Hi, we want to build a tracked robot mower for orchard growers and the contractors who cut banks and road verges. Today they send someone across with a strimmer, or risk a ride-on. Our operator stands at a safe distance, in sight, with a hand-held radio. In orchards the machine should also repeat its rows by itself, to within a few centimetres. It has to climb, turn and park on 30 degree slopes, power off included. I want at least 700 mm of cut per pass, cutting heights from 20 to 170 mm set from the remote, and at least 4 km/h. This is rough land with hidden humps and stumps, so a knock at walking pace, forwards or in reverse, must not wreck it.

It should run three hours on a charge. Reckon on an average draw of 1,100 W, and stay at 48 V, because that's what our chargers give. The battery must be swappable in the field without taking the machine apart. All electrical units need IP65. When someone hits stop, or the radio drops out, the blades must be still within 5 seconds.

It travels on a small trailer and works under low branches and through farm gates, so keep it within 1,450 mm long, 1,350 mm wide and 750 mm high, and under 400 kg. We expect to sell 150 a year at about €15,000, which means it can't cost us more than €7,500 to build. How the parts are made and who makes them is up to you.

# The design

**What a 30 degree bank asks**

I design for 350 kg, which leaves 50 kg under the limit. Up a 30 degree bank, gravity takes 350 × 9.81 × 0.5 = 1,717 N, and I allow a tenth of the load on the ground, 297 N, for rolling drag. That is 1,007 N a side. A stock rubber track of 72 mm pitch on an 11-tooth sprocket has a pitch radius of 126 mm, so each sprocket needs 127 N m.

A 2 kW, 48 V brushless motor gives 6.4 N m. Through a 28:1 planetary reducer at 95 % that is 170 N m rated, and 340 N m for short peaks. On a charged pack the sprocket turns at 114 rpm: 114 × 0.792 m × 60 = 5.4 km/h.

Turning is the harder case. With a friction of 0.6 and 935 mm of track on the ground, skidding round on the slope adds about 50 N m a side. The total of 177 N m is above the rating but inside the peak, so steep turns must be short. The steel grousers I ask for below grip at about 0.9 on firm soil, which makes it 127 + 75 = 202 N m, still inside the peak. For parking, a spring-applied 16 N m brake on each motor's tail holds 16 × 28 = 448 N m, inside the reducer's 500 N m peak.

Sideways, the tracks stand 1,050 mm apart. Even if all the weight sat at the top, 666 mm up, its line would move 385 mm downhill, less than the 525 mm to the track's middle.

**Where the drives go**

The simplest track has its sprocket at ground level in place of the rear wheel. But motor, reducer and brake take 363 mm inward from each side, and the 128 mm brakes would then hang 89 mm above the ground, among the stumps. I raise the sprocket to 443 mm, which makes the track a triangle and puts both drives inside the hull.

The sprocket is 19 mm 42CrMo4 plate on a 35 mm shaft. The reducer shouldn't carry the track's pull, so the shaft has its own two bearings in a housing bolted outside the 8 mm drive plate. With 3,000 N at the sprocket (the peak pull is 340 / 0.126 = 2,700 N, plus some tension in the slack run), the outer bearing sees 3,000 × 101 / 61 = 4,970 N. Two opposite keys at each end carry the torque.

Below, four wheel pairs a side run either side of a 38 mm square beam, unsprung, because speed is low and springs cost money. Their double-row bearings take the side load of skid turns. The front pair sits on a slider pushed by an M16 screw: 9 mm forward for stretch and 40 mm back to get the track off.

The beam's weak point is the notch for an axle. If half the machine stands on the pair at 635 mm, the bending moment between posts is 1,717 × 179 × 176 / 355 = 152 N m. The notched section alone, with a modulus of about 740 mm³, would see 206 MPa against 235. The welded-in axle helps, but a sudden load counts double even without a fall, and a drop off a hump adds to that. So at each axle a plate of 90 × 58 × 6 mm is welded to either side of the beam, with the axle through it. The section then has a modulus of about 6,600 mm³, without counting the axle. Three times the load at rest, 456 N m, gives 69 MPa there, and about 120 MPa with the shear across the hole. The slider is then weakest: with half the machine on the front pair, 9 mm out, it bears 1,717 × 115 = 197 N m at the beam's mouth. Three times that on about 2,800 mm³ is 211 MPa of 235, too little in hand for a guessed factor, so it must be S355. The hump tests must show whether three times is enough.

**Cutting between the tracks**

One 700 mm blade at a tip speed of 64 m/s turns at 183 rad/s, so 3 kW needs 16 N m. That means a special motor or a gearbox, and there is no height for it: at the highest cut, a motor standing 62 mm above the deck already passes a frame member by 6 mm. Two 410 mm blades take stock 1,500 W motors of 4.8 N m, which also suits the cost aim. I set them 390 mm apart across for 800 mm of cut with a 20 mm overlap. Side by side they would collide, so one stands 174 mm behind the other. The centres are then 427 mm apart and the tips clear by 17 mm.

The deck is folded and welded from 3 mm steel. Ahead of the blades its inner walls end 20 mm above the cut, so bent stalks still meet the edge. Behind, they end 6 mm below it, with an outlet for clippings.

**Humps, and stumps in reverse**

Screw jacks at the corners would have to stay in step. Four 240 mm links, with cross shafts, keep the deck level with one actuator, and give cuts from 10 to 190 mm over 98 mm of its 100 mm stroke. I estimate the hanging mass at 47 kg, so at the top the actuator pushes 460 × 234 / 88 = 1,220 N. It is rated at 3,500 N.

A rigid connection would put every hump into the screw. So the actuator's pin works in a slot of the crank and only pushes the deck up. The links can rise up to 30 degrees freely: 63 mm at the lowest cut. Five nylon rollers inside the deck carry it over.

In reverse, a stump drives the trailing links down instead. The actuator's rear pin therefore stands on a rocker held against a stop by a 2,500 N gas spring. It gives way at about 2,500 × 36 / 51 = 1,760 N, above what lifting needs, until the links meet solid stops.

**Steel without press tools**

At 150 a year and €7,500, large moulds or press tools for hull and cover have too few machines to pay for them. The frame is sawn S235 tube and laser-cut plate, welded in a fixture. Hull and cover are DC01 sheet of 1.5 to 2.3 mm, cut, folded or rolled, and powder coated. Hatches are 3 mm aluminium.

The main exceptions are the wheels and their caps. Sixteen a machine makes 2,400 a year, enough for a gravity die in A356, with 3 degrees of draft on the pockets and a turned bearing seat, and for a small mould in PA6. Housings, shafts and carrier rollers are turned. Tracks, bearings, motors, reducers, brakes, actuator and all electronics but the controller board are bought.

**Power, stopping and cables**

Three hours at 1,100 W is 3.3 kWh. A 48 V, 80 Ah lithium iron phosphate pack holds 3.84 kWh, or 3.5 hours. It measures 256 × 470 mm and lifts out through a 312 × 510 mm opening under the front hatch.

Drivers sit on a 6 mm aluminium plate that leads their heat into the floor. The stop button and a safety radio receiver are in series: either drops the contactor, the track brakes and the blade brake units. Deck cables pass through two floor glands and hang in loops long enough for the lowest cut. The bay is drained, not sealed, so every unit has its own protection.

**Building and servicing it**

The coated frame gets its tensioners, wheels and drives, then the lift, the hull sides, and the deck, built up on a bench. Electrics and battery follow, then the cover, and last the sprockets and tracks. The cover comes off with the tracks on: ten end screws and four skirt screws come out, and open slots behind the tracks lift off four bosses.

**Against the brief**

- Size: met, 1,280 × 1,200 × 666 mm, and 1,289 mm long with the tensioners right out.
- Mass: met at the design figure of 350 kg; to be weighed with the changes I call for, which add to it.
- Cut width: met, 800 mm. The tracks run outside it and flatten grass that is cut on the next pass.
- Cutting height: met, 10 to 190 mm, from the remote, and still 20 to 200 mm on hard ground with grousers 10 mm proud.
- Speed: met, 5.4 km/h on a charged pack and 5.1 km/h at the motors' rated speed.
- 30 degrees: met for climbing torque and brake torque, missed for grip. Turning uses peak torque, and how long the motors bear it without overheating is to be tested. Fore-and-aft balance is to be tested. At a friction of 0.6 the tracks hold 0.6 × 2,973 = 1,784 N against gravity's 1,717 N, so in a turn or on wet grass the machine could slide into someone: the tracks need steel grousers, at most 10 mm proud of the tread and proved on a wet bank. Whether a stock track takes their bolts, clear of wheels and cords, is to be checked.
- Humps and stumps: missed at high cuts, otherwise to be tested. At high cuts the deck needs a hard push to climb; I estimate 1,500 N at a cut of 150 mm, more than the rated drive has spare on a full slope. So its front needs sloped runners. At a cut of 170 mm it can rise only 26 mm before a blade motor hits the frame, so it needs stops that meet first. At the lowest cut the links already rest on their stops, and what they bear from a knock in reverse has to be worked out.
- Safe distance: not shown. A thrown-object test must show how far stones fly past the deck's rubber curtains, above all at high cuts.
- Three hours at 48 V: met at the stated draw, 3.5 hours from a new pack, and three until it ages to 3.3 / 3.84 = 86 %. It charges at 58.4 V; whether the buyer's chargers give that is still to be asked.
- Battery swap: missed for one person. The pack lifts out through the hatch, but it weighs 38 kg and needs two people. Someone will still lift it alone, so it must become two 40 Ah packs of about 19 kg, each with its own plug, fuse and a switch that joins it only at equal charge, or the fuller pack would force a dangerous current into the other. How two packs share the 408 A that the machine can draw for 10 s, and what it may draw while only one is joined, has to be worked out. Whether one person can safely lift 19 kg at arm's length over the nose is to be tried.
- Blade stop in 5 s: to be tested; I estimate 3.3 s, plus 0.5 s before a lost radio signal trips it.
- IP65: motors, brakes, battery, drivers and receivers are rated IP65 or better; the display and the controller's hood are to be tested.
- Row-keeping: missed, because nothing stops the machine for a person in its row. Its accuracy is to be tested, with a satellite receiver that takes correction data. There is no obstacle sensor, so the operator must stay in sight. Trees can hide a child from him, so row mode needs person-detecting safety sensors at both ends, wired into the stop circuit. Their range and their view of the corners that swing out in a turn have to be worked out, whether they find a child in tall grass is to be tested, and they add cost. The grousers, the two packs, these sensors, the S355 slider and the deck's runners and stops are not in the model that follows, and all these changes hold up its release.
- 150 a year: met by processes that need few tools.
- €7,500: not costed. Stock motors, common sheet and tube, and unsprung wheels serve it; the missing changes, above all the sensors, work against it, so it must be priced with them before release.

design.py (build123d, millimetres) builds the pieces and their assembly, and ends with product, the parts list, where each made piece names the folder of its shop programs. Its other words: bodies: what moves as one, the first standing still; joins: how the copies of a body hold; joints: a tree, each at 0 in the pose drawn; stops: copies that meet at the end of a range; loops: pins that close a linkage; couples: gears, screws, belts and cables; followers: pushed along until they touch; rolls: how it runs on the floor; cables: drawn only; order: each copy with the way it comes from, and how far; show: about six seconds of the product at work; along: threaded on before the wire is fixed; bends: pressed aside as the other moves; yearly: how many are made in a year; spec: the ratings, loads, sizes and flows of such a product; drives: what moves each axis; tools: tool points with their payload. Part 1 of 5:

FILE: design.py
import functools
import math

from build123d import *


# x runs rearward from the idler axle, left is -y.
SIDES = (-1, 1)
SIDE_NAMES = ("left", "right")
GA16, GA14, GA13, GA11 = 1.52, 1.9, 2.28, 3.04  # the shop's sheet gauges, for 1.5 to 3
PLATE_5, PLATE_6, PLATE_8, PLATE_10, PLATE_13, PLATE_19 = 4.76, 6.35, 7.94, 9.53, 12.7, 19.05  # the shop's inch plate
TUBE, TUBE_FLAT, TUBE_DEEP, TUBE_WALL, TUBE_R = 38.1, 25.4, 63.5, 3, 4.5  # the shop's inch tube
CLEAR = {3: 3.4, 4: 4.5, 5: 5.5, 6: 6.6, 8: 9, 10: 11, 12: 13.5, 16: 17.5}  # clearance holes, ISO 273
PITCH = {3: 0.5, 4: 0.7, 5: 0.8, 6: 1, 8: 1.25, 10: 1.5, 12: 1.75, 16: 2}
CLINCH = {4: (5.4, 7.9, 2), 6: (8.7, 11, 4)}  # self-clinching nuts: hole, body, height
RIVET_NUT = (9, 10, 15, 6.5)  # M6, countersunk: hole, head, length, thread
SPRING_WASHER = {6: (6.1, 11.8, 1.6), 8: (8.1, 12.7, 2)}  # DIN 127 and DIN 7980
LEAD_IN = 0.5

# Rubber track 150 x 72 x 40
TRACK_Y, TRACK_W, LINKS = 525, 150, 40
TREAD_H, BAND_T, BAND_EDGE = 17, 18, (12, 5)
WINDOW_L, WINDOW_W = 42, 23
GUIDE_L, GUIDE_TIP, GUIDE_H, GUIDE_W, GUIDE_Y = 33, 20, 30, 14, 23
TREAD_BARS = (((12, -18), (60, -64)), ((6, 18), (46, 64)))  # ends of the two bars: along the run from a window, across
TREAD_W, TREAD_TOP = 13, 7
FIRST_LINK_X = 464

# Wheels, in pairs on each side of the beam
WHEEL_D, WHEEL_W, WHEEL_GAP = 180, 33, 68
WHEEL_X = (0, 335, 635, 935)
AXLE_Z = TREAD_H + BAND_T + WHEEL_D / 2
RIM_T, WHEEL_HUB_D, RIBS, RIB_W, POCKET_R, CAST_DRAFT = 9, 64, 8, 9, 3, 3
WEB_T = 7
RIB_TURN, CLIP_TURN = (13, 8, 8, 8), (-45, -15, -15, -15)
WHEEL_BEARING = (20, 47, 20.6, 27.7)  # 3204, whose two rows bear the side load of a skid turn: bore, outside, width, inner ring
WHEEL_PRESS, AXLE_PLAY = 0.02, 0.02  # an N7 seat between lip and circlip, and a push fit on the axle
WHEEL_LIP, WHEEL_LIP_D = 2.5, 42
WHEEL_GROOVE_Z, WHEEL_GROOVE = 28, (49.5, 1.85)  # DIN 472, 47
CAP_D = 46.7
CAP_H, CAP_WALL = 4.8, 1.5
AXLE_D, AXLE_HOLE, AXLE_END, AXLE_GROOVE = 25.4, 25.5, 3, (19, 1.3)  # DIN 471, 20
AXLE_SHOULDER = WHEEL_GAP / 2 + WHEEL_LIP

# Sprocket and its shaft; stations run outward from the drive plate's outer face
SPROCKET_X, SPROCKET_Z, TEETH = 908, 443, 11
WRAP_R, ROOT_R, TIP_R, TOOTH_ROOT, TOOTH_TIP, TOOTH_TURN = 118, 117.9, 135, 27, 7, 4
SLOT_R, SLOT_ANGLE, SLOT_TURN, SLOTS = (54, 79), 40, -8, 6
HUB_D, HUB_FLANGE_D, HUB_SCREW_R, HUB_SCREWS, HUB_SCREW_TURN = 64, 106, 45, 8, 6
DRIVE_Y = 413
SPROCKET_T = PLATE_19  # leaves the track 2 of side play, so that it clears the cover's screws
SPROCKET_AT = TRACK_Y - SPROCKET_T / 2 - DRIVE_Y
DRIVE_BEARING = (35, 62, 14, 44)  # 6007
HOUSING_D, HOUSING_L, HOUSING_BORE = 80, 89, 56
HOUSING_PILOT, HOUSING_FLANGE = (76, 4), (130, 12)  # an H7 recess for the reducer's spigot, which comes through the drive plate
HOUSING_SCREW_R, HOUSING_SCREWS = 55, 6
BEARING_AT = (HOUSING_PILOT[1], 65)
SEAL = (40, 62, 7)
HUB_AT, HUB_L, HUB_CAP_T, HUB_SCREW_HEAD = 91, 48, 10, 26.9  # the cap's screw is ISO 10642, M12
SHAFT_END, STUB_AT, STUB_END = HUB_AT + HUB_L - 1, -2, -58
HOUSING_PRESS, SHAFT_PRESS, HUB_PRESS, SHAFT_PLAY, END_PLAY = 0.02, 0.016, 0.03, 0.02, 0.25  # N7 and k6 bearing seats, n6 under the hub; stub and spigot slide in
SHAFT_GROOVE, SHAFT_TAP = (33, 1.6), 25  # DIN 471, 35
# Two opposite keys at each end bear on 40 x 3 each; at three quarters of that, 54 MPa rated, 108 at the peak and 142 under the brake
HUB_KEY, STUB_KEY = (10, 8, 45, 5), (10, 8, 50, 5)  # DIN 6885 AB and A: width, height, length, depth in the shaft
HUB_KEY_AT, STUB_KEY_AT, KEY_SPARE, KEY_TURNS = SHAFT_END - HUB_KEY[2] / 2, -30, 3.3, (0, 180)
RATIO, REDUCER_L, REDUCER_D, MOTOR_L, MOTOR_D = 28, 125, 115, 190, 116
MOTOR_FLANGE, MOTOR_SCREW_R, MOTOR_SHAFT, MOTOR_TAIL = (130, 10), 72.5, (19, 40), (19, 26)
BRAKE_D, BRAKE_L, BRAKE_SCREW_R = 128, 48.4, 56
RELEASE_AT, RELEASE_L, RELEASE_SWING = 36, 150, 10  # the brake's hand lever: station of its pivots, length, travel
RELEASE_W, RELEASE_SWITCH, RELEASE_SWITCH_AT = 14, (30, 16, 10), 17  # the lever's yoke rests on a switch, which opens 2 degrees into its travel

# Carrier roller
ROLLER_X, ROLLER_D, ROLLER_W, ROLLER_EDGE = 475, 100, 26, 4
ROLLER_WINDOW_R, SPOKES, ROLLER_SEAM = (16, 31), 5, (34, 1.587, 0.8)  # the groove round the spokes: radius, width, depth
WINDOW_CORNER = 3.5  # the windows' tips are rounded
ROLLER_BEARING, ROLLER_BORE, ROLLER_PRESS = (12, 24, 6, 15.8), 20, 0.08  # 6901
ROLLER_STUB_D, ROLLER_TAP, ROLLER_NIP = 19.05, 15, 0.3

# Frame
MOUTH_X, BEAM_X, POST_X = 106, (128, 965), (152, 456, 811)
BEAM_PLATE, BEAM_PLATE_Z = (90, 58, 12), -4  # stiffens the beam at an axle's notch: length, height, corners; its middle from the axle. It keeps 8 from the track's guides
BEAM_WALL, DRAIN_D, DRAIN_X = 2.4, 8, (230, 310)  # the slider's tail has 1.55 of play, for the tube's seam, its tolerance and the welds
MOUTH_WALL, SLIDER_PLAY = 3.4, 0.35  # a broached guide at the beam's mouth stops the slider's roll at 0.9 degrees
RAIL_X, RAIL_Y, FLOOR_Z = (54, 1000), 385, 368
RAIL_Z = FLOOR_Z - TUBE_DEEP
RAIL_IN = RAIL_Y - TUBE
OUTRIGGER_X = (430, 494)
KNEE_Z, KNEE_BEVEL = 254, 45  # under the outrigger, behind the rest of the middle post's head; bevelled to clear the deck
FRONT_POST, MIDDLE_POST, REAR_POST = (TUBE_FLAT, 32, 518, RAIL_Y), (TUBE, 30, 522, RAIL_Y + TUBE), (TUBE, 30, 522, DRIVE_Y)  # depth, lean, y of the foot, y of the head
REAR_CROSS_X, REAR_CROSS_W = 834, 101.6
DRIVE_PLATE = ((790, RAIL_Z), (1002, RAIL_Z), (1048, FLOOR_Z), (1048, 500), (1015, 535), (790, 535))
DRIVE_IN = DRIVE_Y - PLATE_8
STEP_X = DRIVE_PLATE[0][0] - PLATE_6
POST_PAD_W, POST_PAD_Z, POST_PAD_R = 50, 270, 5  # the drive plate runs down behind the rear post's head, which is welded all round
LEDGE_Z, COVER_GAP = 530, 1
FLOOR_X, FLOOR_TOP = (24, 1044), FLOOR_Z + GA13
FLOOR_DRAIN_X, FLOOR_DRAIN_Y, FLOOR_DRAIN_D = (42, 1008), 330, 10  # one in each corner of the bay, for it stands on slopes
FRONT_WALL_X, REAR_WALL_X, WALL_FLANGE, WALL_TOP_Y = 28, 1022, 42, 330
HULL_KNEE_Z, HULL_TOP_Z, HULL_LIP_X = 470, 503, 240
HULL_BANDS = ((175, 426), (530, STEP_X))
HULL_SCREW_X, HULL_SCREW_Z, TAB_SCREW_Y = (364, 564, 744), 347, 401
VALANCE_SCREWS = ((875, 318), (955, 318), (1005, 330))
VALANCE_APEX = (1045, 366)
VALANCE_KNEES = ((12, 268), (46, 234))  # setback from the apex, height
VALANCE_HIP, VALANCE_BEVEL, VALANCE_TOP, VALANCE_FALL = (55, 260), 103, 350, 8
FRONT_VALANCE_X, VALANCE_R = 21, 3
FRONT_SCREW_X, FRONT_TONGUE = 90, (30, 360)  # the front valance's sides rise round a screw: from this setback, to this height

# Track tensioner: a screw with a collar pushes the idler forward; a plate over its hexagon locks it
SLIDER, SLIDER_END, SLIDER_TRAVEL, TAKE_UP = 31.75, 282.7, 40, 9  # it goes in with waterproof grease
HEAD, HEAD_Z = 44.45, (88, 168)
ROD_Y, ROD_Z, ROD_D, ROD_END, ROD_HEX = 531, 151, 16, 212, 13
ROD_TIP, ROD_THREAD, ROD_COLLAR = -8, 76, (22.225, 8)
ROD_HOLE, LOCK_PLATE_PLAY = 19, 2  # the screw floats 1.5 each way, of which the slider's roll takes 0.7
BLOCK_X, BLOCK_H = 189, 44
GUSSET_TOE, GUSSET_TOP, GUSSET_LAP, LOCK_PLATE_W, LOCK_PLATE_Z = 28, 16, 8, 54, (112, 166)
CLIP_X, CLIP_WIRE, CLIP_HOLE, CLIP_L, CLIP_LEAN = 206, 2, 2.3, 50, 30

# Deck lift: a parallelogram of four links. The actuator only pushes it up; a slot in the crank lets the deck rise over a hump.
# The actuator stands on a rocker, which a gas spring holds against a stop. A knock that drives the deck down turns the rocker, until the links meet their stops
PIVOT_X, PIVOT_Z = (117, 514), 348
LINK_L, LINK_DOWN, LINK_R, LINK_Y = 240, 14.5, (18, 14), 325
CUT_RANGE = (10, 190)
CROSS_SHAFT_D, CROSS_SHAFT_END, PIN_TAP = 28.575, 22, 22
BUSH_D, BUSH_BORE, BUSH_FLANGE = 14, 12, (20, 1)
SLEEVE_D, SLEEVE_L, PIVOT_PIN_L, PIN_L, BUSH_PRESS = 22.225, 46, 50, 30, 0.06
SLEEVE_HOLE, SEAL_T, SEAL_GRIP = 22.5, 2, 1
SLEEVE_Y = RAIL_Y - TUBE / 2
SHAFT_Y = SLEEVE_Y - PIVOT_PIN_L / 2
CRANK_L, CRANK_R, CRANK_Y, CRANK_SLOT = 96, (23, 14), 285, (96, 14)
FLOAT, FLOAT_PLAY = 30, 0.2
ACTUATOR_IN, ACTUATOR_STROKE = 308, 100
FORK, FORK_DEPTH = (28, 29, 8.4), (18, 67)  # the actuator's forks: diameter, width, slot; depth at its case and at its rod
ROCKER_X, ROCKER_Z, ROCKER_R, ROCKER_SWING, ROCKER_HUB_L = 525, 437, (19, 14), 89, 34
ROCKER_TOP, ROCKER_KNEE, ROCKER_TAIL = (70, 140), (52, 92), (50, -47)  # radius and angle of the actuator's pin, of the knee that clears its case, and of the spring's pin
GAS_X, GAS_Z, GAS_ROD, GAS_TUBE, GAS_STROKE, GAS_L = 236, 404, 14, (28, 151), 80, 326
GAS_EYE, CLEVIS = (24, 12, 32), (20, 10, 40, 60)  # eye: diameter, width, length; DIN 71752 G 10 x 40: square, slot and pin, depth, length
CLEVIS_GROOVE = (9.6, 1.1)  # DIN 471, 10
LUG_GAP, LUG_BOSS_R, LUG_TOE, LUG_LEG = 36.6, 16, 10, (52, 22)  # two lugs carry rocker and spring, and straddle the cross member with a leg so wide and deep
LINK_STOP, LINK_STOP_L = 22.225, 45  # square bar on the rails' inner walls

# Deck
DECK_X, DECK_L, DECK_W, DECK_Z, DECK_H, DECK_LIP = 549, 712, 824, 253, 78, 32
DECK_TUBE, DECK_TUBE_WALL, DECK_TUBE_R, DECK_TUBE_X, DECK_SIDE_Y = 22.225, 2, 3, 182, 292
LUG_T, LUG_PLAY = PLATE_19, 1
LUG_Y, LUG_R = LINK_Y - BUSH_FLANGE[1] - LUG_PLAY, 14
LUG_SCREW, LUG_TAP = 5, 16
BLADE_AT = ((87, -195), (-87, 195))
BLADE_D, BLADE_W, BLADE_Z, BLADE_DROP, BLADE_FLAT, BLADE_RAMP = 410, 60, 181, 14, 50, 36
BLADE_EDGE, BLADE_BEVEL, BLADE_LAND, BLADE_SCREW_R = 110, 30, 0.5, 27
BLADE_WING, BLADE_BEND_R = (120, 195, 30, 35), 12  # wings behind the edges suck the grass upright: from and to which radius, length, rise in degrees
BLADE_HUB, BLADE_BOSS, BLADE_SHAFT, BLADE_KEY = (76, 10), (40, 26), 20, (6, 2.8)
BLADE_PILOT, BLADE_WASHER = 4, (10.5, 28, 4)  # the motor's shaft goes so far into the blade's reamed hole; DIN 6340
CUTTER_D, CUTTER_CORE_D, CUTTER_UP, CUTTER_DOWN, CUTTER_SCREW_R, CUTTER_EAR = 140, 120, 62, 24, 82, 8
DOUBLER_D, BAFFLE_R, BAFFLE_H = 194, 215, DECK_H - GA11  # behind the blades the chamber walls end 6 below the cut, as the skirts do
FRONT_BAFFLE_H = BAFFLE_H - 26  # ahead of the blades they end 20 above it, so that a stalk which they bend still crosses the edge
OUTLET = (60, 20, 46)  # each rear wall lets the clippings out: over so many degrees, so many short of its end, so high
BAFFLE_GAP, BAFFLE_NOTCH = 0.05, (6, 4)  # the notch clears the skirt's bend: degrees, height
CURTAIN_T, CURTAIN_W, CURTAIN_SLITS, CURTAIN_SCREW_Z, CURTAIN_PITCH, STRIP_W = 4, 818, 10, 234, 180, 20
DECK_ROLLER, DECK_ROLLER_PROUD = (70, 42, 8), 3  # anti-scalp rollers: diameter, width, edge radius; they stand so far below the skirts
DECK_ROLLER_X, DECK_ROLLER_Y, ROLLER_FORK = 312, 352, (70, 49.4, 15)  # in the corners, and one in the middle of the front; their forks: length, width, radius of the eye

# Cover
TOP_Z, COVER_Y, SHOULDER, COVER_R, SKIRT_Z = 640, 444, 86, 50, 472
NOSE_X, SEAM_X, TAIL_X = -106, (83, 550), 1154
NOSE_SLOPE, MIDDLE_SLOPE, NOSE_RAKE, TAIL_RAKE = 20.3, 5.1, 49, 40.4
SEAM_GAP, SEAM_SLOT, NOSE_SKIRT_Z, HOUSING_NOTCH_R = 0.25, 3, 405, 50
SEAM_TAPE = (20, 1, 118)  # seals the seams' relief slots from inside: width, thickness, depth below the top
END_PANEL_IN, NOSE_PANEL_Z, TAIL_PANEL_Z = 3, 390, 538
COVER_SCREW_X, COVER_SCREW_PITCH = (46, 1002), 152
SKIRT_SCREWS, BOSS_SCREWS, SKIRT_HEAD = ((400, 487), (600, 487)), ((802, 487), (1003, 518)), (17, 1.5)  # wafer heads, which keep 4 from the track
COVER_FLOAT = 2.5  # each of the cover's fixings may be so far off, as the two weldments ask
BOSS_D, BOSS_NECK, BOSS_TAP = 17.462, (8, 2), 14  # behind the track, open slots in the skirt drop over the bosses' necks; their screws stay in
ANTENNA_X, ANTENNA_Y, ANTENNA_D, ANTENNA_HOLE = 951, 319, 35, 24.2
ANTENNA_RING, ANTENNA_GROOVE = (26, 2), (2.6, 1.5)  # an O-ring under its cap, squeezed by a quarter
SMALL_HOLE_D, SMALL_HOLES = 5.5, ((1080, 302), (1060, 267), (1100, 267))  # behind the rear bulkhead
BLANK_X, BLANK_HOLE, BLANK_HEAD = 610, 4, 6
FENDER_Y, FENDER_DEPTH, FENDER_CREASE_X, FENDER_R = 599, 109, 452, 50
FENDER_HEM, FENDER_HEM_SLOPE, FENDER_LIP_END = (148, 372), 22.4, 480
FENDER_REAR_X, FENDER_REAR_R, FENDER_HOLE = (553, 512), 42, (12, 102, 68)
FENDER_PINHOLE, FENDER_RELIEF = (2, 84, 29), (22, 1.5)  # the relief lies behind the end of the crease: length, depth
FENDER_RIB_X, FENDER_RIB_TIP = 350, 14
PANEL_AT, PANEL_L, PANEL_W, PANEL_SCREWS = -203, 226, 66, (106, 49)
PANEL_R, PANEL_GASKET_T, PANEL_GAP = 4, 3, 2  # its gasket is squeezed by a third
DISPLAY_U, DISPLAY, BUTTON_U, STOP_U = -59, (63, 37), (0, 38), 83
STOP_HEAD, STOP_FLUTES = (28, 32, 12, 25), 24  # diameters at its foot and its rim, and their heights

# Hatches; u runs from the hinged edge, w up from the cover
HATCH_L, HATCH_W, HATCH_H, HATCH_BEVEL, HATCH_DROP = 360, 580, 22, 21, 17
HATCH_FROM_SEAM, HATCH_OPEN = (60, 50), 100  # either opens so far; both at once lean together at 98
HATCH_T, HINGE_DOUBLER = GA11, (42, 430)
OPENING_U, OPENING_W, OPENING_R = (14, 326), 510, 25  # well rounded, for the cover helps to stiffen the frame
RIM_H, GASKET_W, GASKET_T = 15.5, 14, 5
HINGE_Y, HINGE_L, HINGE_W, HINGE_END, HINGE_AXIS, KNUCKLE_R = 152, 93, 19, 17, (-9, 12), 6
LEAF_SCREW_PITCH, LOCK_U, LOCK_Y, LOCK_HEAD = 36, 301, 152, 28

LOW = (Align.CENTER, Align.CENTER, Align.MIN)
HIGH = (Align.CENTER, Align.CENTER, Align.MAX)


def sin(a):
    return math.sin(math.radians(a))


def cos(a):
    return math.cos(math.radians(a))


def tan(a):
    return math.tan(math.radians(a))


def polar(r, a):
    return r * cos(a), r * sin(a)


def ring_of(r, count, start=0):
    return [polar(r, start + 360 * k / count) for k in range(count)]


def grid(dx, dy, nx=2, ny=2):
    return [(dx * (i - (nx - 1) / 2), dy * (j - (ny - 1) / 2)) for i in range(nx) for j in range(ny)]


def across(x, y, z, side, turn=0):
    """A place whose z points outward on that side; its x is turned up from rearward."""
    return Location(Plane((x, side * y, z), x_dir=(cos(turn), 0, sin(turn)), z_dir=(0, side, 0)))


def sloped(x, z, slope):
    return Plane((x, 0, z), x_dir=(cos(slope), 0, sin(slope)), z_dir=(-sin(slope), 0, cos(slope)))


FLIP = Rot(180, 0, 0)

# Electrics
BATTERY_X, BATTERY = 321, (256, 470, 178)
TRAY_PLAY, TRAY_H, STRAP_W, STRAP_H, STRAP_ROD_X, STRAP_ROD_L = 1.5, 24, 70, 20, 156, 200
TRAY_Z = FLOOR_TOP + GA14
SHELF_X, SHELF_W, SHELF_SCREWS = (500, 832), 744, ((545, 231), (815, 238))
SHELF_NOTCH = (605, 242)  # its corner is cut away for the rocker
SHELF_Z, FOOT_T = FLOOR_TOP + PLATE_6, 4
GLAND_X, GLAND_Y, GLAND_HOLE, GLAND_ROOM = 575, 55, 20.2, 50
UNITS = {  # length, width, height, screws across, places, terminals
    "Traction driver": (190, 120, 52, 96, ((730, -312), (730, 312)), grid(22, 0, 7, 1)),
    "Blade driver": (150, 90, 42, 66, ((750, -180), (750, 180)), grid(30, 0, 4, 1)),
    "Blade brake": (104, 56, 48, 0, ((555, -114), (555, 114)), grid(26, 0, 3, 1)),
    "Converter": (120, 74, 34, 0, ((565, 185),), grid(22, 0, 4, 1)),
    "RTK receiver": (120, 74, 36, 0, ((565, -185),), grid(22, 0, 4, 1)),
    "Correction modem": (80, 40, 24, 0, ((560, -272),), grid(24, 0, 2, 1)),
    "Radio receiver": (120, 70, 40, 0, ((565, -333),), grid(26, 0, 3, 1)),
    "Main fuse": (120, 36, 30, 0, ((675, 105),), grid(56, 0, 2, 1)),
    "Control fuse": (76, 26, 22, 0, ((555, 14),), grid(24, 0, 2, 1)),
    "Charge fuse": (76, 26, 22, 0, ((555, -14),), grid(24, 0, 2, 1)),
    "Contactor": (84, 56, 62, 0, ((786, 102),), [(12, -14), (12, 14), (-14, 0)]),
    "Fuse block": (170, 36, 38, 0, ((735, 53),), grid(27, 0, 5, 1)),
    "Bus bar": (190, 26, 20, 0, ((735, 20),), grid(22, 0, 7, 1)),
}
UNIT_EAR, TERMINAL = 14, (14, 8)
BATTERY_PLUG, MOTOR_BOX, CUTTER_OUTLET = (110, 70, 28), (60, 40, 70), (22, 83)
BOARD_AT, BOARD, BOARD_CORNER, BOARD_HOLES, STANDOFF_H = (720, -64), (190, 110, 1.6), 3, (88, 62, 3, 2), 10
HOOD, HOOD_R, HOOD_T, HOOD_DRAFT, HOOD_LIP, HOOD_POST = (200, 122), (8, 3), 1.9, 3, 7, 22  # inside, at its foot; radii of its corners and its top edge
HOOD_TOP, HOOD_GAP, HOOD_GASKET_T = STANDOFF_H + BOARD[2] + HOOD_POST, 3, 4.5
POWER_PLUGS = ("supply", "stop", "radio stop", "contactor", "left brake", "right brake", "lift")  # M12, along one edge of the board
SIGNAL_PLUGS = ("display", "navigation", "radio", "start", "mode", "left traction", "left blade", "right blade", "right traction")  # M8, along the other
PLUGS = {name: (x, y) for names, pitch, y in ((POWER_PLUGS, 25, 46), (SIGNAL_PLUGS, 19, -48)) for name, (x, _) in zip(names, grid(pitch, 0, len(names), 1))}
SOCKETS = {  # each kind has a coding, gender or pin count of its own, and one pin-out
    "Supply socket": (12, ("supply",)), "Lift socket": (12, ("lift",)), "Coil socket": (12, ("left brake", "right brake")), "Contactor socket": (12, ("contactor",)),
    "Stop socket": (12, ("stop", "radio stop")), "Signal socket": (8, SIGNAL_PLUGS[:3]), "Button socket": (8, SIGNAL_PLUGS[3:5]), "Driver socket": (8, SIGNAL_PLUGS[5:]),
}
SOCKET = {12: (16, 20, 10, 19), 8: (10, 13, 8, 12)}  # IEC 61076-2, standing from the board through the hood: thread, flange, height over the flange, nut
SOCKET_PLAY, SOCKET_NUT_T = 0.5, 3
CHARGE_AT, CHARGE_SOCKET, KEY_AT, KEY_HOLE = (0, 460), (36, 48, 20, 34), (100, 490), 22.3  # in the rear bulkhead: y, z; thread, flange, capped height, depth; IEC 60947-5-1

# Places that follow from the sizes
RUN_SLOPE = math.degrees(math.atan2(SPROCKET_Z - AXLE_Z, SPROCKET_X) + math.asin((WRAP_R - WHEEL_D / 2) / math.hypot(SPROCKET_X, SPROCKET_Z - AXLE_Z)))
ROLLER_Z = AXLE_Z + ROLLER_X * tan(RUN_SLOPE) + (WHEEL_D - ROLLER_D) / 2 / cos(RUN_SLOPE)
PIN_X = [x + LINK_L * cos(LINK_DOWN) for x in PIVOT_X]
PIN_Z = PIVOT_Z - LINK_L * sin(LINK_DOWN)
LINK_SWING = [math.degrees(math.asin(sin(LINK_DOWN) + (BLADE_Z - cut) / LINK_L)) - LINK_DOWN for cut in CUT_RANGE[::-1]]
CRANK_ANGLE = 90 + sum(LINK_SWING) / 2
ACTUATOR_X, ACTUATOR_Z = (at + by for at, by in zip((ROCKER_X, ROCKER_Z), polar(*ROCKER_TOP)))
CLEVIS_X, CLEVIS_Z = (at + by for at, by in zip((ROCKER_X, ROCKER_Z), polar(*ROCKER_TAIL)))
GAS_FITTED, GAS_SLOPE = math.hypot(CLEVIS_X - GAS_X, CLEVIS_Z - GAS_Z), math.degrees(math.atan2(CLEVIS_Z - GAS_Z, CLEVIS_X - GAS_X))
BACK_ANGLE = math.degrees(math.atan2(polar(*ROCKER_KNEE)[1] - polar(*ROCKER_TAIL)[1], polar(*ROCKER_KNEE)[0] - polar(*ROCKER_TAIL)[0])) - 90  # the way that the rocker's straight back faces
ROCKER_STOP = polar((ROCKER_TAIL[0] * cos(ROCKER_TAIL[1] - BACK_ANGLE) + ROCKER_R[1] + BUSH_BORE / 2) / cos(ROCKER_SWING / 2), BACK_ANGLE - ROCKER_SWING / 2)  # one pin ends its swing both ways
LUG_PINS = [(0, 0), (GAS_X - ROCKER_X, GAS_Z - ROCKER_Z), ROCKER_STOP]
LINK_STOP_LEAN = 90 - LINK_DOWN - LINK_SWING[1] + math.degrees(math.asin((LINK_R[0] - LINK_R[1]) / LINK_L))  # that of a link's front edge at the lowest cut
LINK_STOP_AT = (PIVOT_Z - RAIL_Z - LINK_STOP / 2) * tan(LINK_STOP_LEAN) - LINK_R[0] / cos(LINK_STOP_LEAN)
KNEE_L = RAIL_Z - KNEE_Z - TUBE / 2 * tan(KNEE_BEVEL)
FLOAT_L = 2 * CRANK_L * sin(FLOAT / 2)
BLADE_LINE = math.degrees(math.atan2(BLADE_AT[1][1], BLADE_AT[1][0]))
BAFFLE_ENDS = [math.degrees(math.acos((reach - BAFFLE_GAP) / (BAFFLE_R + GA11))) for reach in (DECK_W / 2 - GA11 - BLADE_AT[1][1], math.hypot(*BLADE_AT[1]))]  # at the skirt, and at the other chamber
BAFFLE_ARCS = (BLADE_LINE + 90 - sum(BAFFLE_ENDS), 270 - BLADE_LINE - sum(BAFFLE_ENDS))
OUTLET_FROM = [arc - sum(OUTLET[:2]) for arc in BAFFLE_ARCS]
ROLLER_DROP = DECK_H - GA11 + DECK_ROLLER_PROUD - DECK_ROLLER[0] / 2
DECK_ROLLER_AT = [*grid(2 * DECK_ROLLER_X, 2 * DECK_ROLLER_Y), (-DECK_ROLLER_X, 0)]
LUG_REACH = (PIN_X[1] - PIN_X[0]) / 2 - DECK_TUBE_X
FRAME_X = sum(PIN_X) / 2
SEAM_Z = (TOP_Z - (SEAM_X[1] - SEAM_X[0]) * tan(MIDDLE_SLOPE), TOP_Z)
NOSE_Z = SEAM_Z[0] - (SEAM_X[0] - NOSE_X) * tan(NOSE_SLOPE)
NOSE, MIDDLE, REAR = sloped(SEAM_X[0], SEAM_Z[0], NOSE_SLOPE), sloped(SEAM_X[1], TOP_Z, MIDDLE_SLOPE), sloped(SEAM_X[1], TOP_Z, 0)
MITRES = ((NOSE_SLOPE + MIDDLE_SLOPE) / 2, MIDDLE_SLOPE / 2)
COVER_IN = COVER_Y - GA16
PANEL = MIDDLE.location * Location((PANEL_AT, -COVER_Y + SHOULDER / 2, -SHOULDER / 2), (45, 0, 0))
HATCHES = (MIDDLE.location * Location((-HATCH_FROM_SEAM[0], 0, 0), (0, 0, 180)), REAR.location * Pos(HATCH_FROM_SEAM[1], 0, 0))
CHARGE_PORT, KEY_SWITCH = (Location((REAR_WALL_X, y, z), (0, 90, 0)) for y, z in (CHARGE_AT, KEY_AT))
COVER_SCREWS = [top.location * Pos((x - top.origin.X) / top.x_dir.X, y, 0) for top, x in zip((NOSE, REAR), COVER_SCREW_X) for _, y in grid(0, COVER_SCREW_PITCH, 1, 5)]
PANEL_HOLES = grid(*PANEL_SCREWS, 3, 2)
HINGE_HOLES = [(HINGE_AXIS[0], side * HINGE_Y + end * (HINGE_L - HINGE_END) / 2) for side in SIDES for end in SIDES]
LEAF_HOLES = [side * HINGE_Y + end * LEAF_SCREW_PITCH / 2 for side in SIDES for end in SIDES]
CURTAIN_HOLES = [y for _, y in grid(0, CURTAIN_PITCH, 1, 5)]
CUTTER_HOLES = ring_of(CUTTER_SCREW_R, 4, 45)
LUG_HOLES = [(x + end * LUG_SCREW - DECK_X, side * (LUG_Y - LUG_T / 2)) for x, end in zip(PIN_X, SIDES) for side in SIDES]
SHELF_HOLES = [(x, side * y) for x, y in SHELF_SCREWS for side in SIDES]
FLOOR_DRAINS = [(x, side * FLOOR_DRAIN_Y) for x in FLOOR_DRAIN_X for side in SIDES]
STRAP_HOLES = [(BATTERY_X + end * STRAP_ROD_X, 0) for end in SIDES]
UNIT_HOLES = [(x + u, y + v) for length, _, _, span, places, _ in UNITS.values() for x, y in places for u, v in grid(length - UNIT_EAR, span, 2, 2 if span else 1)]
BOARD_POSTS = [(BOARD_AT[0] + u, BOARD_AT[1] + v) for u, v in grid(*BOARD_HOLES)]


def crank_pin(swing=0):
    u, w = polar(CRANK_L, CRANK_ANGLE - swing)
    return PIVOT_X[0] + u, PIVOT_Z + w


def actuator_length(swing=0):
    return math.dist(crank_pin(swing), (ACTUATOR_X, ACTUATOR_Z))


def rocker_turn(length):
    """How far the rocker gives way before the links meet their stops, with the actuator at that length."""
    (x, z), arm = crank_pin(LINK_SWING[1]), ROCKER_TOP[0]
    reach = math.hypot(x - ROCKER_X, z - ROCKER_Z)
    return ROCKER_TOP[1] - 180 + math.degrees(math.acos((arm**2 + reach**2 - length**2) / (2 * arm * reach)) - math.atan2(ROCKER_Z - z, ROCKER_X - x))


# Features that several pieces share


def outline(points, plane=Plane.XY, corner=0):
    """A sketch through the points, with its corners rounded."""
    with BuildSketch(plane) as sketch:
        with BuildLine():
            Polyline(*points, close=True)
        make_face()
        if corner:
            fillet(sketch.vertices(), corner)
    return sketch.sketch


def turned(points):
    """Revolves (radius, z) points about z."""
    revolve(outline(points, Plane.XZ), Axis.Z)


def bore(d, places, depth=200):
    """Holes along the z of each place, as deep each way."""
    with Locations(*places):
        Cylinder(d / 2, 2 * depth, mode=Mode.SUBTRACT)


def tapped(d, place, depth):
    """A blind thread down from the place, and its core hole three pitches deeper."""
    core, deep = (d - PITCH[d]) / 2, depth + 3 * PITCH[d]
    add(place * revolve(outline([(0, 0), (d / 2, 0), (d / 2, -depth), (core, -depth), (core, -deep), (0, -deep - core / tan(59))], Plane.XZ), Axis.Z, mode=Mode.PRIVATE), mode=Mode.SUBTRACT)


def tube(w, h, length, wall=TUBE_WALL, r=TUBE_R, plane=Plane.XY):
    """Rectangular tube along the plane's z, centred on it."""
    with BuildSketch(plane) as section:
        RectangleRounded(w, h, r)
        RectangleRounded(w - 2 * wall, h - 2 * wall, r - wall, mode=Mode.SUBTRACT)
    extrude(section.sketch, length / 2, both=True)


def lever(length, radii, thickness):
    """A tapered arm along x between two round ends."""
    lean = math.degrees(math.acos((radii[0] - radii[1]) / length))
    (x0, y0), (x1, y1) = polar(radii[0], lean), polar(radii[1], lean)
    with BuildSketch() as arm:
        Polygon((x0, -y0), (length + x1, -y1), (length + x1, y1), (x0, y0), align=None)
        Circle(radii[0])
        with Locations((length, 0)):
            Circle(radii[1])
    extrude(arm.sketch, thickness)


def spoke_window(radii, half_angle, rib, corner):
    """The opening between two spokes of that width, about +x."""
    with BuildSketch() as window:
        Circle(radii[1])
        Circle(radii[0], mode=Mode.SUBTRACT)
        apex, (x, y) = rib / 2 / sin(half_angle), polar(2 * radii[1], half_angle)
        Polygon((apex, 0), (apex + x, -y), (apex + x, y), align=None, mode=Mode.INTERSECT)
        fillet(window.vertices(), corner)
    return window.sketch


def folded(facets, bends, t, r, seams=(), relief=0):
    """Bent sheet. facets: the corners of each flat face, as if the bends were sharp; the metal lies behind the first,
    whose corners run anticlockwise. bends: pairs of facets, parent first. seams: pairs that meet at an open corner."""
    corners = {name: [Vector(p) for p in points] for name, points in facets.items()}
    normal = {name: sum((p.cross(q) for p, q in zip(ps, ps[1:] + ps[:1])), Vector()).normalized() for name, ps in corners.items()}

    def crease(a, b):
        axis = normal[a].cross(normal[b]).normalized()
        at = min(corners[b], key=lambda p: abs((p - corners[a][0]).dot(normal[a])))
        ways = [normal[k].cross(axis) for k in (a, b)]
        ways = [w if sum((p - at).dot(w) for p in corners[k]) > 0 else -w for k, w in zip((a, b), ways)]
        return axis, at, ways, 180 - ways[0].get_angle(ways[1])

    trims, folds = [], []
    for a, b in bends:
        axis, at, ways, angle = crease(a, b)
        if axis.cross(ways[0]).dot(normal[a]) * axis.cross(ways[1]).dot(normal[b]) > 0:
            normal[b] = -normal[b]
        radius = -(r + t) if ways[1].dot(normal[a]) < 0 else r
        starts = [at + w * abs(radius) * tan(angle / 2) for w in ways]
        trims += zip((a, b), starts, ways)
        folds.append((a, b, axis, starts, ways, angle, radius))
    for a, b in seams:
        _, at, ways, angle = crease(a, b)
        trims += [(k, at + w * (t * tan(angle / 2) + SEAM_GAP), w) for k, w in zip((a, b), ways)]
    for name, start, way in trims:
        kept = []
        for p, q in zip(corners[name], corners[name][1:] + corners[name][:1]):
            dp, dq = (p - start).dot(way), (q - start).dot(way)
            kept += [p] * (dp >= 0) + ([p + (q - p) * (dp / (dp - dq))] if dp * dq < 0 else [])
        corners[name] = kept
    solids = [Solid.extrude(Face(Wire.make_polygon(ps)), normal[name] * -t) for name, ps in corners.items()]
    for a, b, axis, starts, ways, angle, radius in folds:
        spans = [[(p - s).dot(axis) for p in corners[k] if abs((p - s).dot(w)) < 1e-6] for k, s, w in zip((a, b), starts, ways)]
        p, q = (starts[0] + axis * v for v in (max(map(min, spans)) + relief, min(map(max, spans)) - relief))
        edge = Face(Wire.make_polygon([p, q, q - normal[a] * t, p - normal[a] * t]))
        solids.append(Solid.revolve(edge, angle, Axis(p + normal[a] * radius, normal[a].cross(normal[b]))))
    add(solids[0].fuse(*solids[1:]).clean())


def pan(x, y, top, drops, t, r):
    """A face from x[0] to x[1] and -y to y at the height top, with flanges; drops: (outward, down) at -x, +x and both sides."""
    (u0, w0), (u1, w1), (v, w) = drops
    facets = {"top": [(x[0], -y, top), (x[1], -y, top), (x[1], y, top), (x[0], y, top)]}
    for name, edge, u, deep in (("front", x[0], -u0, w0), ("rear", x[1], u1, w1)):
        facets[name] = [(edge, -y, top), (edge, y, top), (edge + u, y + v * deep / w, top - deep), (edge + u, -y - v * deep / w, top - deep)]
    for name, s in zip(SIDE_NAMES, SIDES):
        facets[name] = [(x[0], s * y, top), (x[1], s * y, top), (x[1] + u1 * w / w1, s * (y + v), top - w), (x[0] - u0 * w / w0, s * (y + v), top - w)]
    folded(facets, [("top", k) for k in list(facets)[1:]], t, r, [(a, b) for a in ("front", "rear") for b in SIDE_NAMES], relief=1)


def prism(points):
    """A side view's outline, drawn right across the machine."""
    return extrude(outline(points, Plane.XZ), 2 * FENDER_Y, both=True, mode=Mode.PRIVATE)


def skin(faces, t):
    """Sheet of that thickness on the faces, its edges square to it as the laser leaves them."""
    add(Solid.thicken(Shell(faces), t))


# Cover


def cover_section(top, inset=0):
    """The cover's outline across, from skirt to skirt."""
    y, flat = COVER_Y - inset, COVER_Y - SHOULDER - inset * tan(22.5)
    half = [(y, -400), (y, flat - y - inset), (flat, -inset)]
    with BuildLine(Plane(top.origin, x_dir=(0, 1, 0), z_dir=top.x_dir)) as line:
        FilletPolyline(*half, *[(-u, w) for u, w in half[::-1]], radius=COVER_R - inset)
    return Wire(line.edges())


def seam_point(k, depth, off=0):
    """A point of seam k in the side view, so far below the top and so far behind the mitre."""
    return SEAM_X[k] + depth * sin(MITRES[k]) + off * cos(MITRES[k]), SEAM_Z[k] - depth * cos(MITRES[k]) + off * sin(MITRES[k])


def seam_foot(k, z, off):
    return seam_point(k, (SEAM_Z[k] - z) / cos(MITRES[k]), off)[0], z


def nose_edge(z):
    return NOSE_X + (NOSE_Z - z) / tan(NOSE_RAKE), z


def tail_edge(z):
    return TAIL_X - (TOP_Z - z) / tan(TAIL_RAKE), z


def cover_shell(top, side_view, notch=None):
    """One section of the cover: its outline across, trimmed to a side view, with relief slots where its bends reach a seam."""
    keep = prism(side_view)
    setback = COVER_R * tan(22.5)
    for k in range(2):
        for near, far in ((-5, setback * cos(45)), (SHOULDER - setback * cos(45), SHOULDER + setback)):
            slot = prism([seam_point(k, d, o * SEAM_SLOT / 2) for d, o in ((near, -1), (near, 1), (far, 1), (far, -1))])
            keep -= slot - Solid.make_box(3000, 2 * (COVER_Y - SHOULDER - setback), 1000, Plane((-1000, SHOULDER + setback - COVER_Y, 0)))
    if notch:
        keep -= notch
    sheet = Shell.extrude(cover_section(top).moved(Pos(top.x_dir * -800)), top.x_dir * 1600)
    faces = [f for face in sheet.faces() for f in (face & keep).faces()]
    skin(faces, -GA16 * math.copysign(1, max(faces, key=lambda f: f.center().Z).normal_at().Z))


def hatch_opening(hatch):
    with BuildSketch(hatch) as opening:
        with Locations((sum(OPENING_U) / 2, 0)):
            RectangleRounded(OPENING_U[1] - OPENING_U[0], OPENING_W, OPENING_R)
        with Locations(*HINGE_HOLES):
            Circle(CLEAR[5] / 2)
    extrude(opening.sketch, 5, both=True, mode=Mode.SUBTRACT)


def panel_openings():
    """Room for what stands behind the control panel."""
    with BuildSketch() as openings:
        with Locations((DISPLAY_U, 0)):
            RectangleRounded(DISPLAY[0] + 8, DISPLAY[1] + 8, 3)
        with Locations((sum(BUTTON_U) / 2, 0)):
            SlotCenterToCenter(BUTTON_U[1] - BUTTON_U[0], 30)
        with Locations((STOP_U, 0)):
            RectangleRounded(34, 42, 3)
    return openings.sketch


def make_cover_nose():
    with BuildPart() as cover:
        cover_shell(NOSE, [nose_edge(NOSE_SKIRT_Z), seam_foot(0, SKIRT_Z - 20, -SEAM_GAP), seam_point(0, -50, -SEAM_GAP), nose_edge(NOSE_Z + 50)])
        bore(6 + 2 * COVER_FLOAT, COVER_SCREWS[:5], 5)
    return cover.part


def make_cover_middle():
    with BuildPart() as cover:
        cover_shell(MIDDLE, [seam_foot(0, SKIRT_Z - 20, SEAM_GAP), (HULL_LIP_X, SKIRT_Z), seam_foot(1, SKIRT_Z, -SEAM_GAP / 2), seam_point(1, -50, -SEAM_GAP / 2), seam_point(0, -50, SEAM_GAP)])
        hatch_opening(HATCHES[0])
        bore(6 + 2 * COVER_FLOAT, [across(SKIRT_SCREWS[0][0], COVER_Y, SKIRT_SCREWS[0][1], side) for side in SIDES], 5)
        with BuildSketch(PANEL):
            add(panel_openings())
            with Locations(*PANEL_HOLES):
                Circle(CLINCH[4][0] / 2)
        extrude(amount=5, both=True, mode=Mode.SUBTRACT)
    return cover.part


def make_cover_rear():
    notch = across(SPROCKET_X, -FENDER_Y, SPROCKET_Z, 1) * Solid.make_cylinder(HOUSING_NOTCH_R, 2 * FENDER_Y)
    with BuildPart() as cover:
        cover_shell(REAR, [seam_foot(1, SKIRT_Z, SEAM_GAP / 2), tail_edge(SKIRT_Z), tail_edge(TOP_Z + 50), seam_point(1, -50, SEAM_GAP / 2)], notch)
        hatch_opening(HATCHES[1])
        bore(6 + 2 * COVER_FLOAT, COVER_SCREWS[5:] + [across(SKIRT_SCREWS[1][0], COVER_Y, SKIRT_SCREWS[1][1], side) for side in SIDES], 5)
        with BuildSketch(Plane.XZ):
            for x, z in BOSS_SCREWS:
                SlotCenterPoint((x, SKIRT_Z), (x, z), BOSS_NECK[0] + 2 * COVER_FLOAT)
        extrude(amount=FENDER_Y, both=True, mode=Mode.SUBTRACT)
        bore(ANTENNA_HOLE, [(ANTENNA_X, side * ANTENNA_Y, TOP_Z) for side in SIDES], 5)
        bore(SMALL_HOLE_D, [(x, y, TOP_Z) for x, y in SMALL_HOLES], 5)
        bore(BLANK_HOLE, [(BLANK_X, side * ANTENNA_Y, TOP_Z) for side in SIDES], 5)
    return cover.part


def make_seam_tape(k):  # as it lies under seam k
    width, thick, depth = SEAM_TAPE
    with BuildPart() as tape:
        for top, way in zip((NOSE, MIDDLE, REAR)[k:], SIDES):
            outer, inner = (cover_section(top, inset).moved(Pos(top.x_dir * -800)) for inset in (GA16, GA16 + thick))
            section = Face(Wire([*outer.edges(), *inner.edges(), *[Edge.make_line(outer @ end, inner @ end) for end in (0, 1)]]))
            add(Solid.extrude(section, top.x_dir * 1600) & prism([seam_point(k, d, o * way * width / 2) for d, o in ((-5, 0), (-5, 1), (depth, 1), (depth, 0))]))
    return tape.part


def end_panel(top, foot, outward):
    """The plate that closes a raked end of the cover, from its foot upward."""
    plane = Plane((foot[0], 0, foot[1]), x_dir=(0, 1, 0), z_dir=outward).offset(-END_PANEL_IN - GA16)
    rim = cover_section(top, GA16 + 0.05).moved(Pos(top.x_dir * -800))
    room = Solid.extrude(Face(Wire([*rim.edges(), Edge.make_line(rim @ 0, rim @ 1)])), top.x_dir * 1600)
    blank = outline([(x, y * math.copysign(1, plane.y_dir.Z)) for x, y in ((-600, 0), (600, 0), (600, 400), (-600, 400))], plane)
    extrude((blank.face() & room).face(), GA16, dir=plane.z_dir)


def make_nose_panel():
    with BuildPart() as panel:
        end_panel(NOSE, nose_edge(NOSE_PANEL_Z), (-sin(NOSE_RAKE), 0, -cos(NOSE_RAKE)))
    return panel.part


def make_tail_panel():
    with BuildPart() as panel:
        end_panel(REAR, tail_edge(TAIL_PANEL_Z), (sin(TAIL_RAKE), 0, -cos(TAIL_RAKE)))
    return panel.part

@functools.cache
def fender_form():
    """The room under the right fender, and the plane of its front face, which stands square on its front facet."""
    x, z = seam_point(0, FENDER_DEPTH / cos(MITRES[0] - MIDDLE_SLOPE))
    knee, tip = Vector(x, COVER_Y, z), Vector(FENDER_CREASE_X, FENDER_Y, z + (FENDER_CREASE_X - x) * tan(MIDDLE_SLOPE))
    facet = Plane(knee, z_dir=NOSE.x_dir.cross(tip - knee))
    rake = Vector(cos(NOSE_RAKE), 0, -sin(NOSE_RAKE))
    toe = facet.intersect(Axis((NOSE_X, COVER_Y, NOSE_Z), rake))
    front = Plane(toe, x_dir=rake, z_dir=rake.cross(facet.z_dir) * -1)
    with BuildPart() as form:
        with Locations((2 * NOSE_X, COVER_Y, 0)):
            Box(SEAM_X[1] - 3 * NOSE_X, FENDER_Y - COVER_Y, TOP_Z, align=Align.MIN)
        split(bisect_by=front, keep=Keep.BOTTOM)
        fillet(form.edges().filter_by(Axis(toe, rake)).sort_by(Axis.Y)[-1], FENDER_R)
        split(bisect_by=facet, keep=Keep.BOTTOM)
        split(bisect_by=Plane(knee, z_dir=MIDDLE.z_dir), keep=Keep.BOTTOM)
    return form.part, front, facet, Axis(knee, tip - knee)


def make_right_fender_top():
    form, _, facet, crease = fender_form()
    with BuildSketch() as plan:
        Polygon((2 * NOSE_X, COVER_Y), (FENDER_REAR_X[0], COVER_Y), (FENDER_REAR_X[1], FENDER_Y), (2 * NOSE_X, FENDER_Y), align=None)
        fillet(plan.vertices().group_by(Axis.Y)[-1].sort_by(Axis.X)[-1], FENDER_REAR_R)
    body = form & extrude(plan.sketch, TOP_Z)
    body = body.fillet(2, body.edges().filter_by(crease))
    with BuildPart() as top:
        skin([f for f in body.faces() if f.normal_at().Z > 0.5], GA16)
    return top.part


def make_right_fender_skirt():
    form, front, _, crease = fender_form()
    hem = [(x, FENDER_HEM[1] + (x - FENDER_HEM[0]) * tan(FENDER_HEM_SLOPE)) for x in (2 * NOSE_X, FENDER_LIP_END)]
    body = split(form & prism([*hem, (FENDER_LIP_END, TOP_Z), (2 * NOSE_X, TOP_Z)]), Plane.XZ.offset(-COVER_Y - GA16 / 2), Keep.BOTTOM)
    tip = crease.intersect(Plane.YZ.offset(FENDER_CREASE_X))
    with BuildPart() as skirt:
        skin([f for f in body.faces() if abs(f.normal_at().dot(front.x_dir)) < 1e-4 and f.normal_at().Y > 0], -GA16)
        for d, u, v in (FENDER_HOLE, FENDER_PINHOLE):
            bore(d, [front.location * Pos(u, v * math.copysign(1, front.y_dir.Y))], 5)
        with Locations(across(tip.X, FENDER_Y, tip.Z, 1, MIDDLE_SLOPE)):
            Box(FENDER_RELIEF[0], 2 * FENDER_RELIEF[1], 4 * GA16, align=(Align.MIN, Align.CENTER, Align.CENTER), mode=Mode.SUBTRACT)
    return skirt.part


def make_fender_rib():  # carries a hand's weight from the fender into the cover's side
    _, _, facet, crease = fender_form()
    knee, out = crease.intersect(Plane.YZ.offset(FENDER_RIB_X)), FENDER_Y - GA16
    tip = facet.intersect(Axis((FENDER_RIB_X, out, 0), (0, 0, 1))).Z
    with BuildPart() as rib:
        extrude(outline([(COVER_Y, SKIRT_Z + 1), (out, tip - FENDER_RIB_TIP), (out, tip), (knee.Y, knee.Z), (COVER_Y, knee.Z)]), GA14, dir=(0, 0, 1))
    return rib.part


def make_left_fender_top():
    return mirror(make_right_fender_top(), Plane.XZ)


def make_left_fender_skirt():
    return mirror(make_right_fender_skirt(), Plane.XZ)


def make_control_panel():
    with BuildPart() as panel:
        with BuildSketch():
            RectangleRounded(PANEL_L, PANEL_W, PANEL_R)
            with Locations((DISPLAY_U, 0)):
                Rectangle(DISPLAY[0] - 3, DISPLAY[1] - 3, mode=Mode.SUBTRACT)
        extrude(amount=GA11)
        bore(19.2, [(u, 0) for u in BUTTON_U])  # 19 mm push buttons
        bore(22.3, [(STOP_U, 0)])  # IEC 60947-5-1, 22 mm
        bore(CLEAR[4], PANEL_HOLES)
    return panel.part


def make_panel_gasket():  # closed-cell EPDM sponge
    with BuildPart() as gasket:
        with BuildSketch():
            RectangleRounded(PANEL_L, PANEL_W, PANEL_R)
            add(panel_openings(), mode=Mode.SUBTRACT)
        extrude(amount=PANEL_GASKET_T)
        bore(CLEAR[4], PANEL_HOLES)
    return gasket.part


def make_hatch():
    with BuildPart() as hatch:
        pan((0, HATCH_L - HATCH_BEVEL), HATCH_W / 2 - HATCH_BEVEL, HATCH_H, ((0, HATCH_DROP), (HATCH_BEVEL, HATCH_DROP), (HATCH_BEVEL, HATCH_DROP)), HATCH_T, 3.1)
        with BuildSketch(Plane.XY.offset(HATCH_H)):  # double-D holes of the cam locks
            with Locations(*[(LOCK_U, side * LOCK_Y) for side in SIDES]):
                Circle(9.6)
                Rectangle(20, 16.2, mode=Mode.INTERSECT)
        extrude(amount=-HATCH_T, mode=Mode.SUBTRACT)
        bore(CLEAR[4], [Location((0, y, HINGE_AXIS[1]), (0, 90, 0)) for y in LEAF_HOLES], HATCH_T + 1)
    return hatch.part


def make_hinge_doubler():  # under the cover; spreads the load of a hatch that is pushed against its stops
    with BuildPart() as doubler:
        with BuildSketch():
            RectangleRounded(*HINGE_DOUBLER, 5)
        extrude(amount=GA11)
        bore(CLEAR[5], [(0, y) for _, y in HINGE_HOLES])
    return doubler.part


def make_hatch_rim():  # half of the upstand round an opening
    u, v = (OPENING_U[1] - OPENING_U[0]) / 2 + GA16, OPENING_W / 2 + GA16
    with BuildPart() as rim:
        folded({"long": [(u, GA16 - v, 0), (u, v, 0), (u, v, RIM_H), (u, GA16 - v, RIM_H)],
                "short": [(u, v, 0), (-u, v, 0), (-u, v, RIM_H), (u, v, RIM_H)]}, [("long", "short")], GA16, 2)
    return rim.part


def make_hatch_gasket():  # soft closed-cell EPDM sponge, 20 kPa at 25 %; the rim presses 1.5 into it
    length = OPENING_U[1] - OPENING_U[0] + GA16
    with BuildPart() as gasket:
        with BuildSketch():
            RectangleRounded(length + GASKET_W, OPENING_W + GA16 + GASKET_W, 8)
            RectangleRounded(length - GASKET_W, OPENING_W + GA16 - GASKET_W, 3, mode=Mode.SUBTRACT)
        extrude(amount=GASKET_T)
    return gasket.part


# Frame and hull


def make_beam():
    with BuildPart() as beam:
        tube(TUBE, TUBE, BEAM_X[1] - BEAM_X[0], BEAM_WALL, plane=Plane.YZ.offset(sum(BEAM_X) / 2))
        bore(AXLE_HOLE, [across(x, 0, TUBE / 2, 1) for x in WHEEL_X[1:]])  # saddles for the axles
        bore(DRAIN_D, [(x, 0, -TUBE / 2) for x in DRAIN_X], 2 * BEAM_WALL)
    return beam.part


def make_beam_plate():  # the origin is the axle, which passes through it
    with BuildPart() as plate:
        with BuildSketch():
            with Locations((0, BEAM_PLATE_Z)):
                RectangleRounded(*BEAM_PLATE)
        extrude(amount=PLATE_6)
        bore(AXLE_HOLE, [(0, 0)])
    return plate.part


def make_slider_guide():  # the first piece of the beam, ground flush with it
    with BuildPart() as guide:
        with BuildSketch():
            RectangleRounded(TUBE, TUBE, TUBE_R)
            Rectangle(SLIDER + SLIDER_PLAY, SLIDER + SLIDER_PLAY, mode=Mode.SUBTRACT)
        extrude(amount=BEAM_X[0] - MOUTH_X)
    return guide.part


def post_length(post):
    return (post[2] - post[3]) / sin(post[1])


def slanted_post(post):
    depth, lean, length = post[0], post[1], post_length(post)
    with BuildPart() as part:
        tube(TUBE, depth, 2 * length, plane=Plane.XY.offset(length / 2))
        split(bisect_by=Plane((0, 0, 0), z_dir=(0, sin(lean), cos(lean))))
        split(bisect_by=Plane((0, 0, length), z_dir=(0, cos(lean), -sin(lean))))
    return part.part


def make_front_post():
    return slanted_post(FRONT_POST)


def make_middle_post():
    return slanted_post(MIDDLE_POST)


def make_rear_post():
    return slanted_post(REAR_POST)


def make_rail():
    middle = RAIL_Z + TUBE_DEEP / 2
    with BuildPart() as rail:
        tube(TUBE, TUBE_DEEP, RAIL_X[1] - RAIL_X[0], plane=Plane.YZ.offset(sum(RAIL_X) / 2))
        bore(SLEEVE_HOLE, [across(x, 0, PIVOT_Z - middle, 1) for x in PIVOT_X])
        hole, head = RIVET_NUT[:2]
        with Locations(*[across(x, TUBE / 2, HULL_SCREW_Z - middle, side) for x in (FRONT_SCREW_X, *HULL_SCREW_X) for side in SIDES]):  # in both walls, so that left and right are one piece
            CounterSinkHole(hole / 2, head / 2, TUBE / 2, 90)
    return rail.part


def make_outrigger():
    with BuildPart() as outrigger:
        tube(TUBE, TUBE_DEEP, OUTRIGGER_X[1] - OUTRIGGER_X[0], plane=Plane.YZ.offset(sum(OUTRIGGER_X) / 2 - ROLLER_X))
        bore(ROLLER_STUB_D, [across(0, 0, ROLLER_Z - RAIL_Z - TUBE_DEEP / 2, 1)])
    return outrigger.part


def make_post_knee():  # z = 0 where its bevel crosses its axis; the long side is at +y
    with BuildPart() as knee:
        tube(TUBE, TUBE, 2 * KNEE_L)
        split(bisect_by=Plane((0, 0, 0), z_dir=(0, sin(KNEE_BEVEL), cos(KNEE_BEVEL))))
    return knee.part


def make_cross_member():
    with BuildPart() as member:
        tube(TUBE, TUBE_FLAT, 2 * RAIL_IN, plane=Plane.ZX)
    return member.part


def make_rear_cross_member():
    with BuildPart() as member:
        tube(TUBE_FLAT, REAR_CROSS_W, 2 * DRIVE_IN, plane=Plane.ZX)
    return member.part


def make_drive_plate():
    with BuildPart() as plate:
        with BuildSketch() as section:
            Polygon(*[(x - SPROCKET_X, z - SPROCKET_Z) for x, z in DRIVE_PLATE], align=None)
            with Locations((POST_X[2] - SPROCKET_X, POST_PAD_Z - SPROCKET_Z)):
                Rectangle(POST_PAD_W, RAIL_Z - POST_PAD_Z, align=(Align.CENTER, Align.MIN))
            fillet(section.vertices().group_by(Axis.Y)[0] + section.vertices().group_by(Axis.Y)[1].sort_by(Axis.X)[2:3], POST_PAD_R)
        extrude(amount=PLATE_8)
        bore(HOUSING_PILOT[0] + 0.4, [(0, 0)])
        bore(CLEAR[8], ring_of(HOUSING_SCREW_R, HOUSING_SCREWS))
        bore(CLEAR[6], [(x - SPROCKET_X, z - SPROCKET_Z) for x, z in VALANCE_SCREWS])
    return plate.part
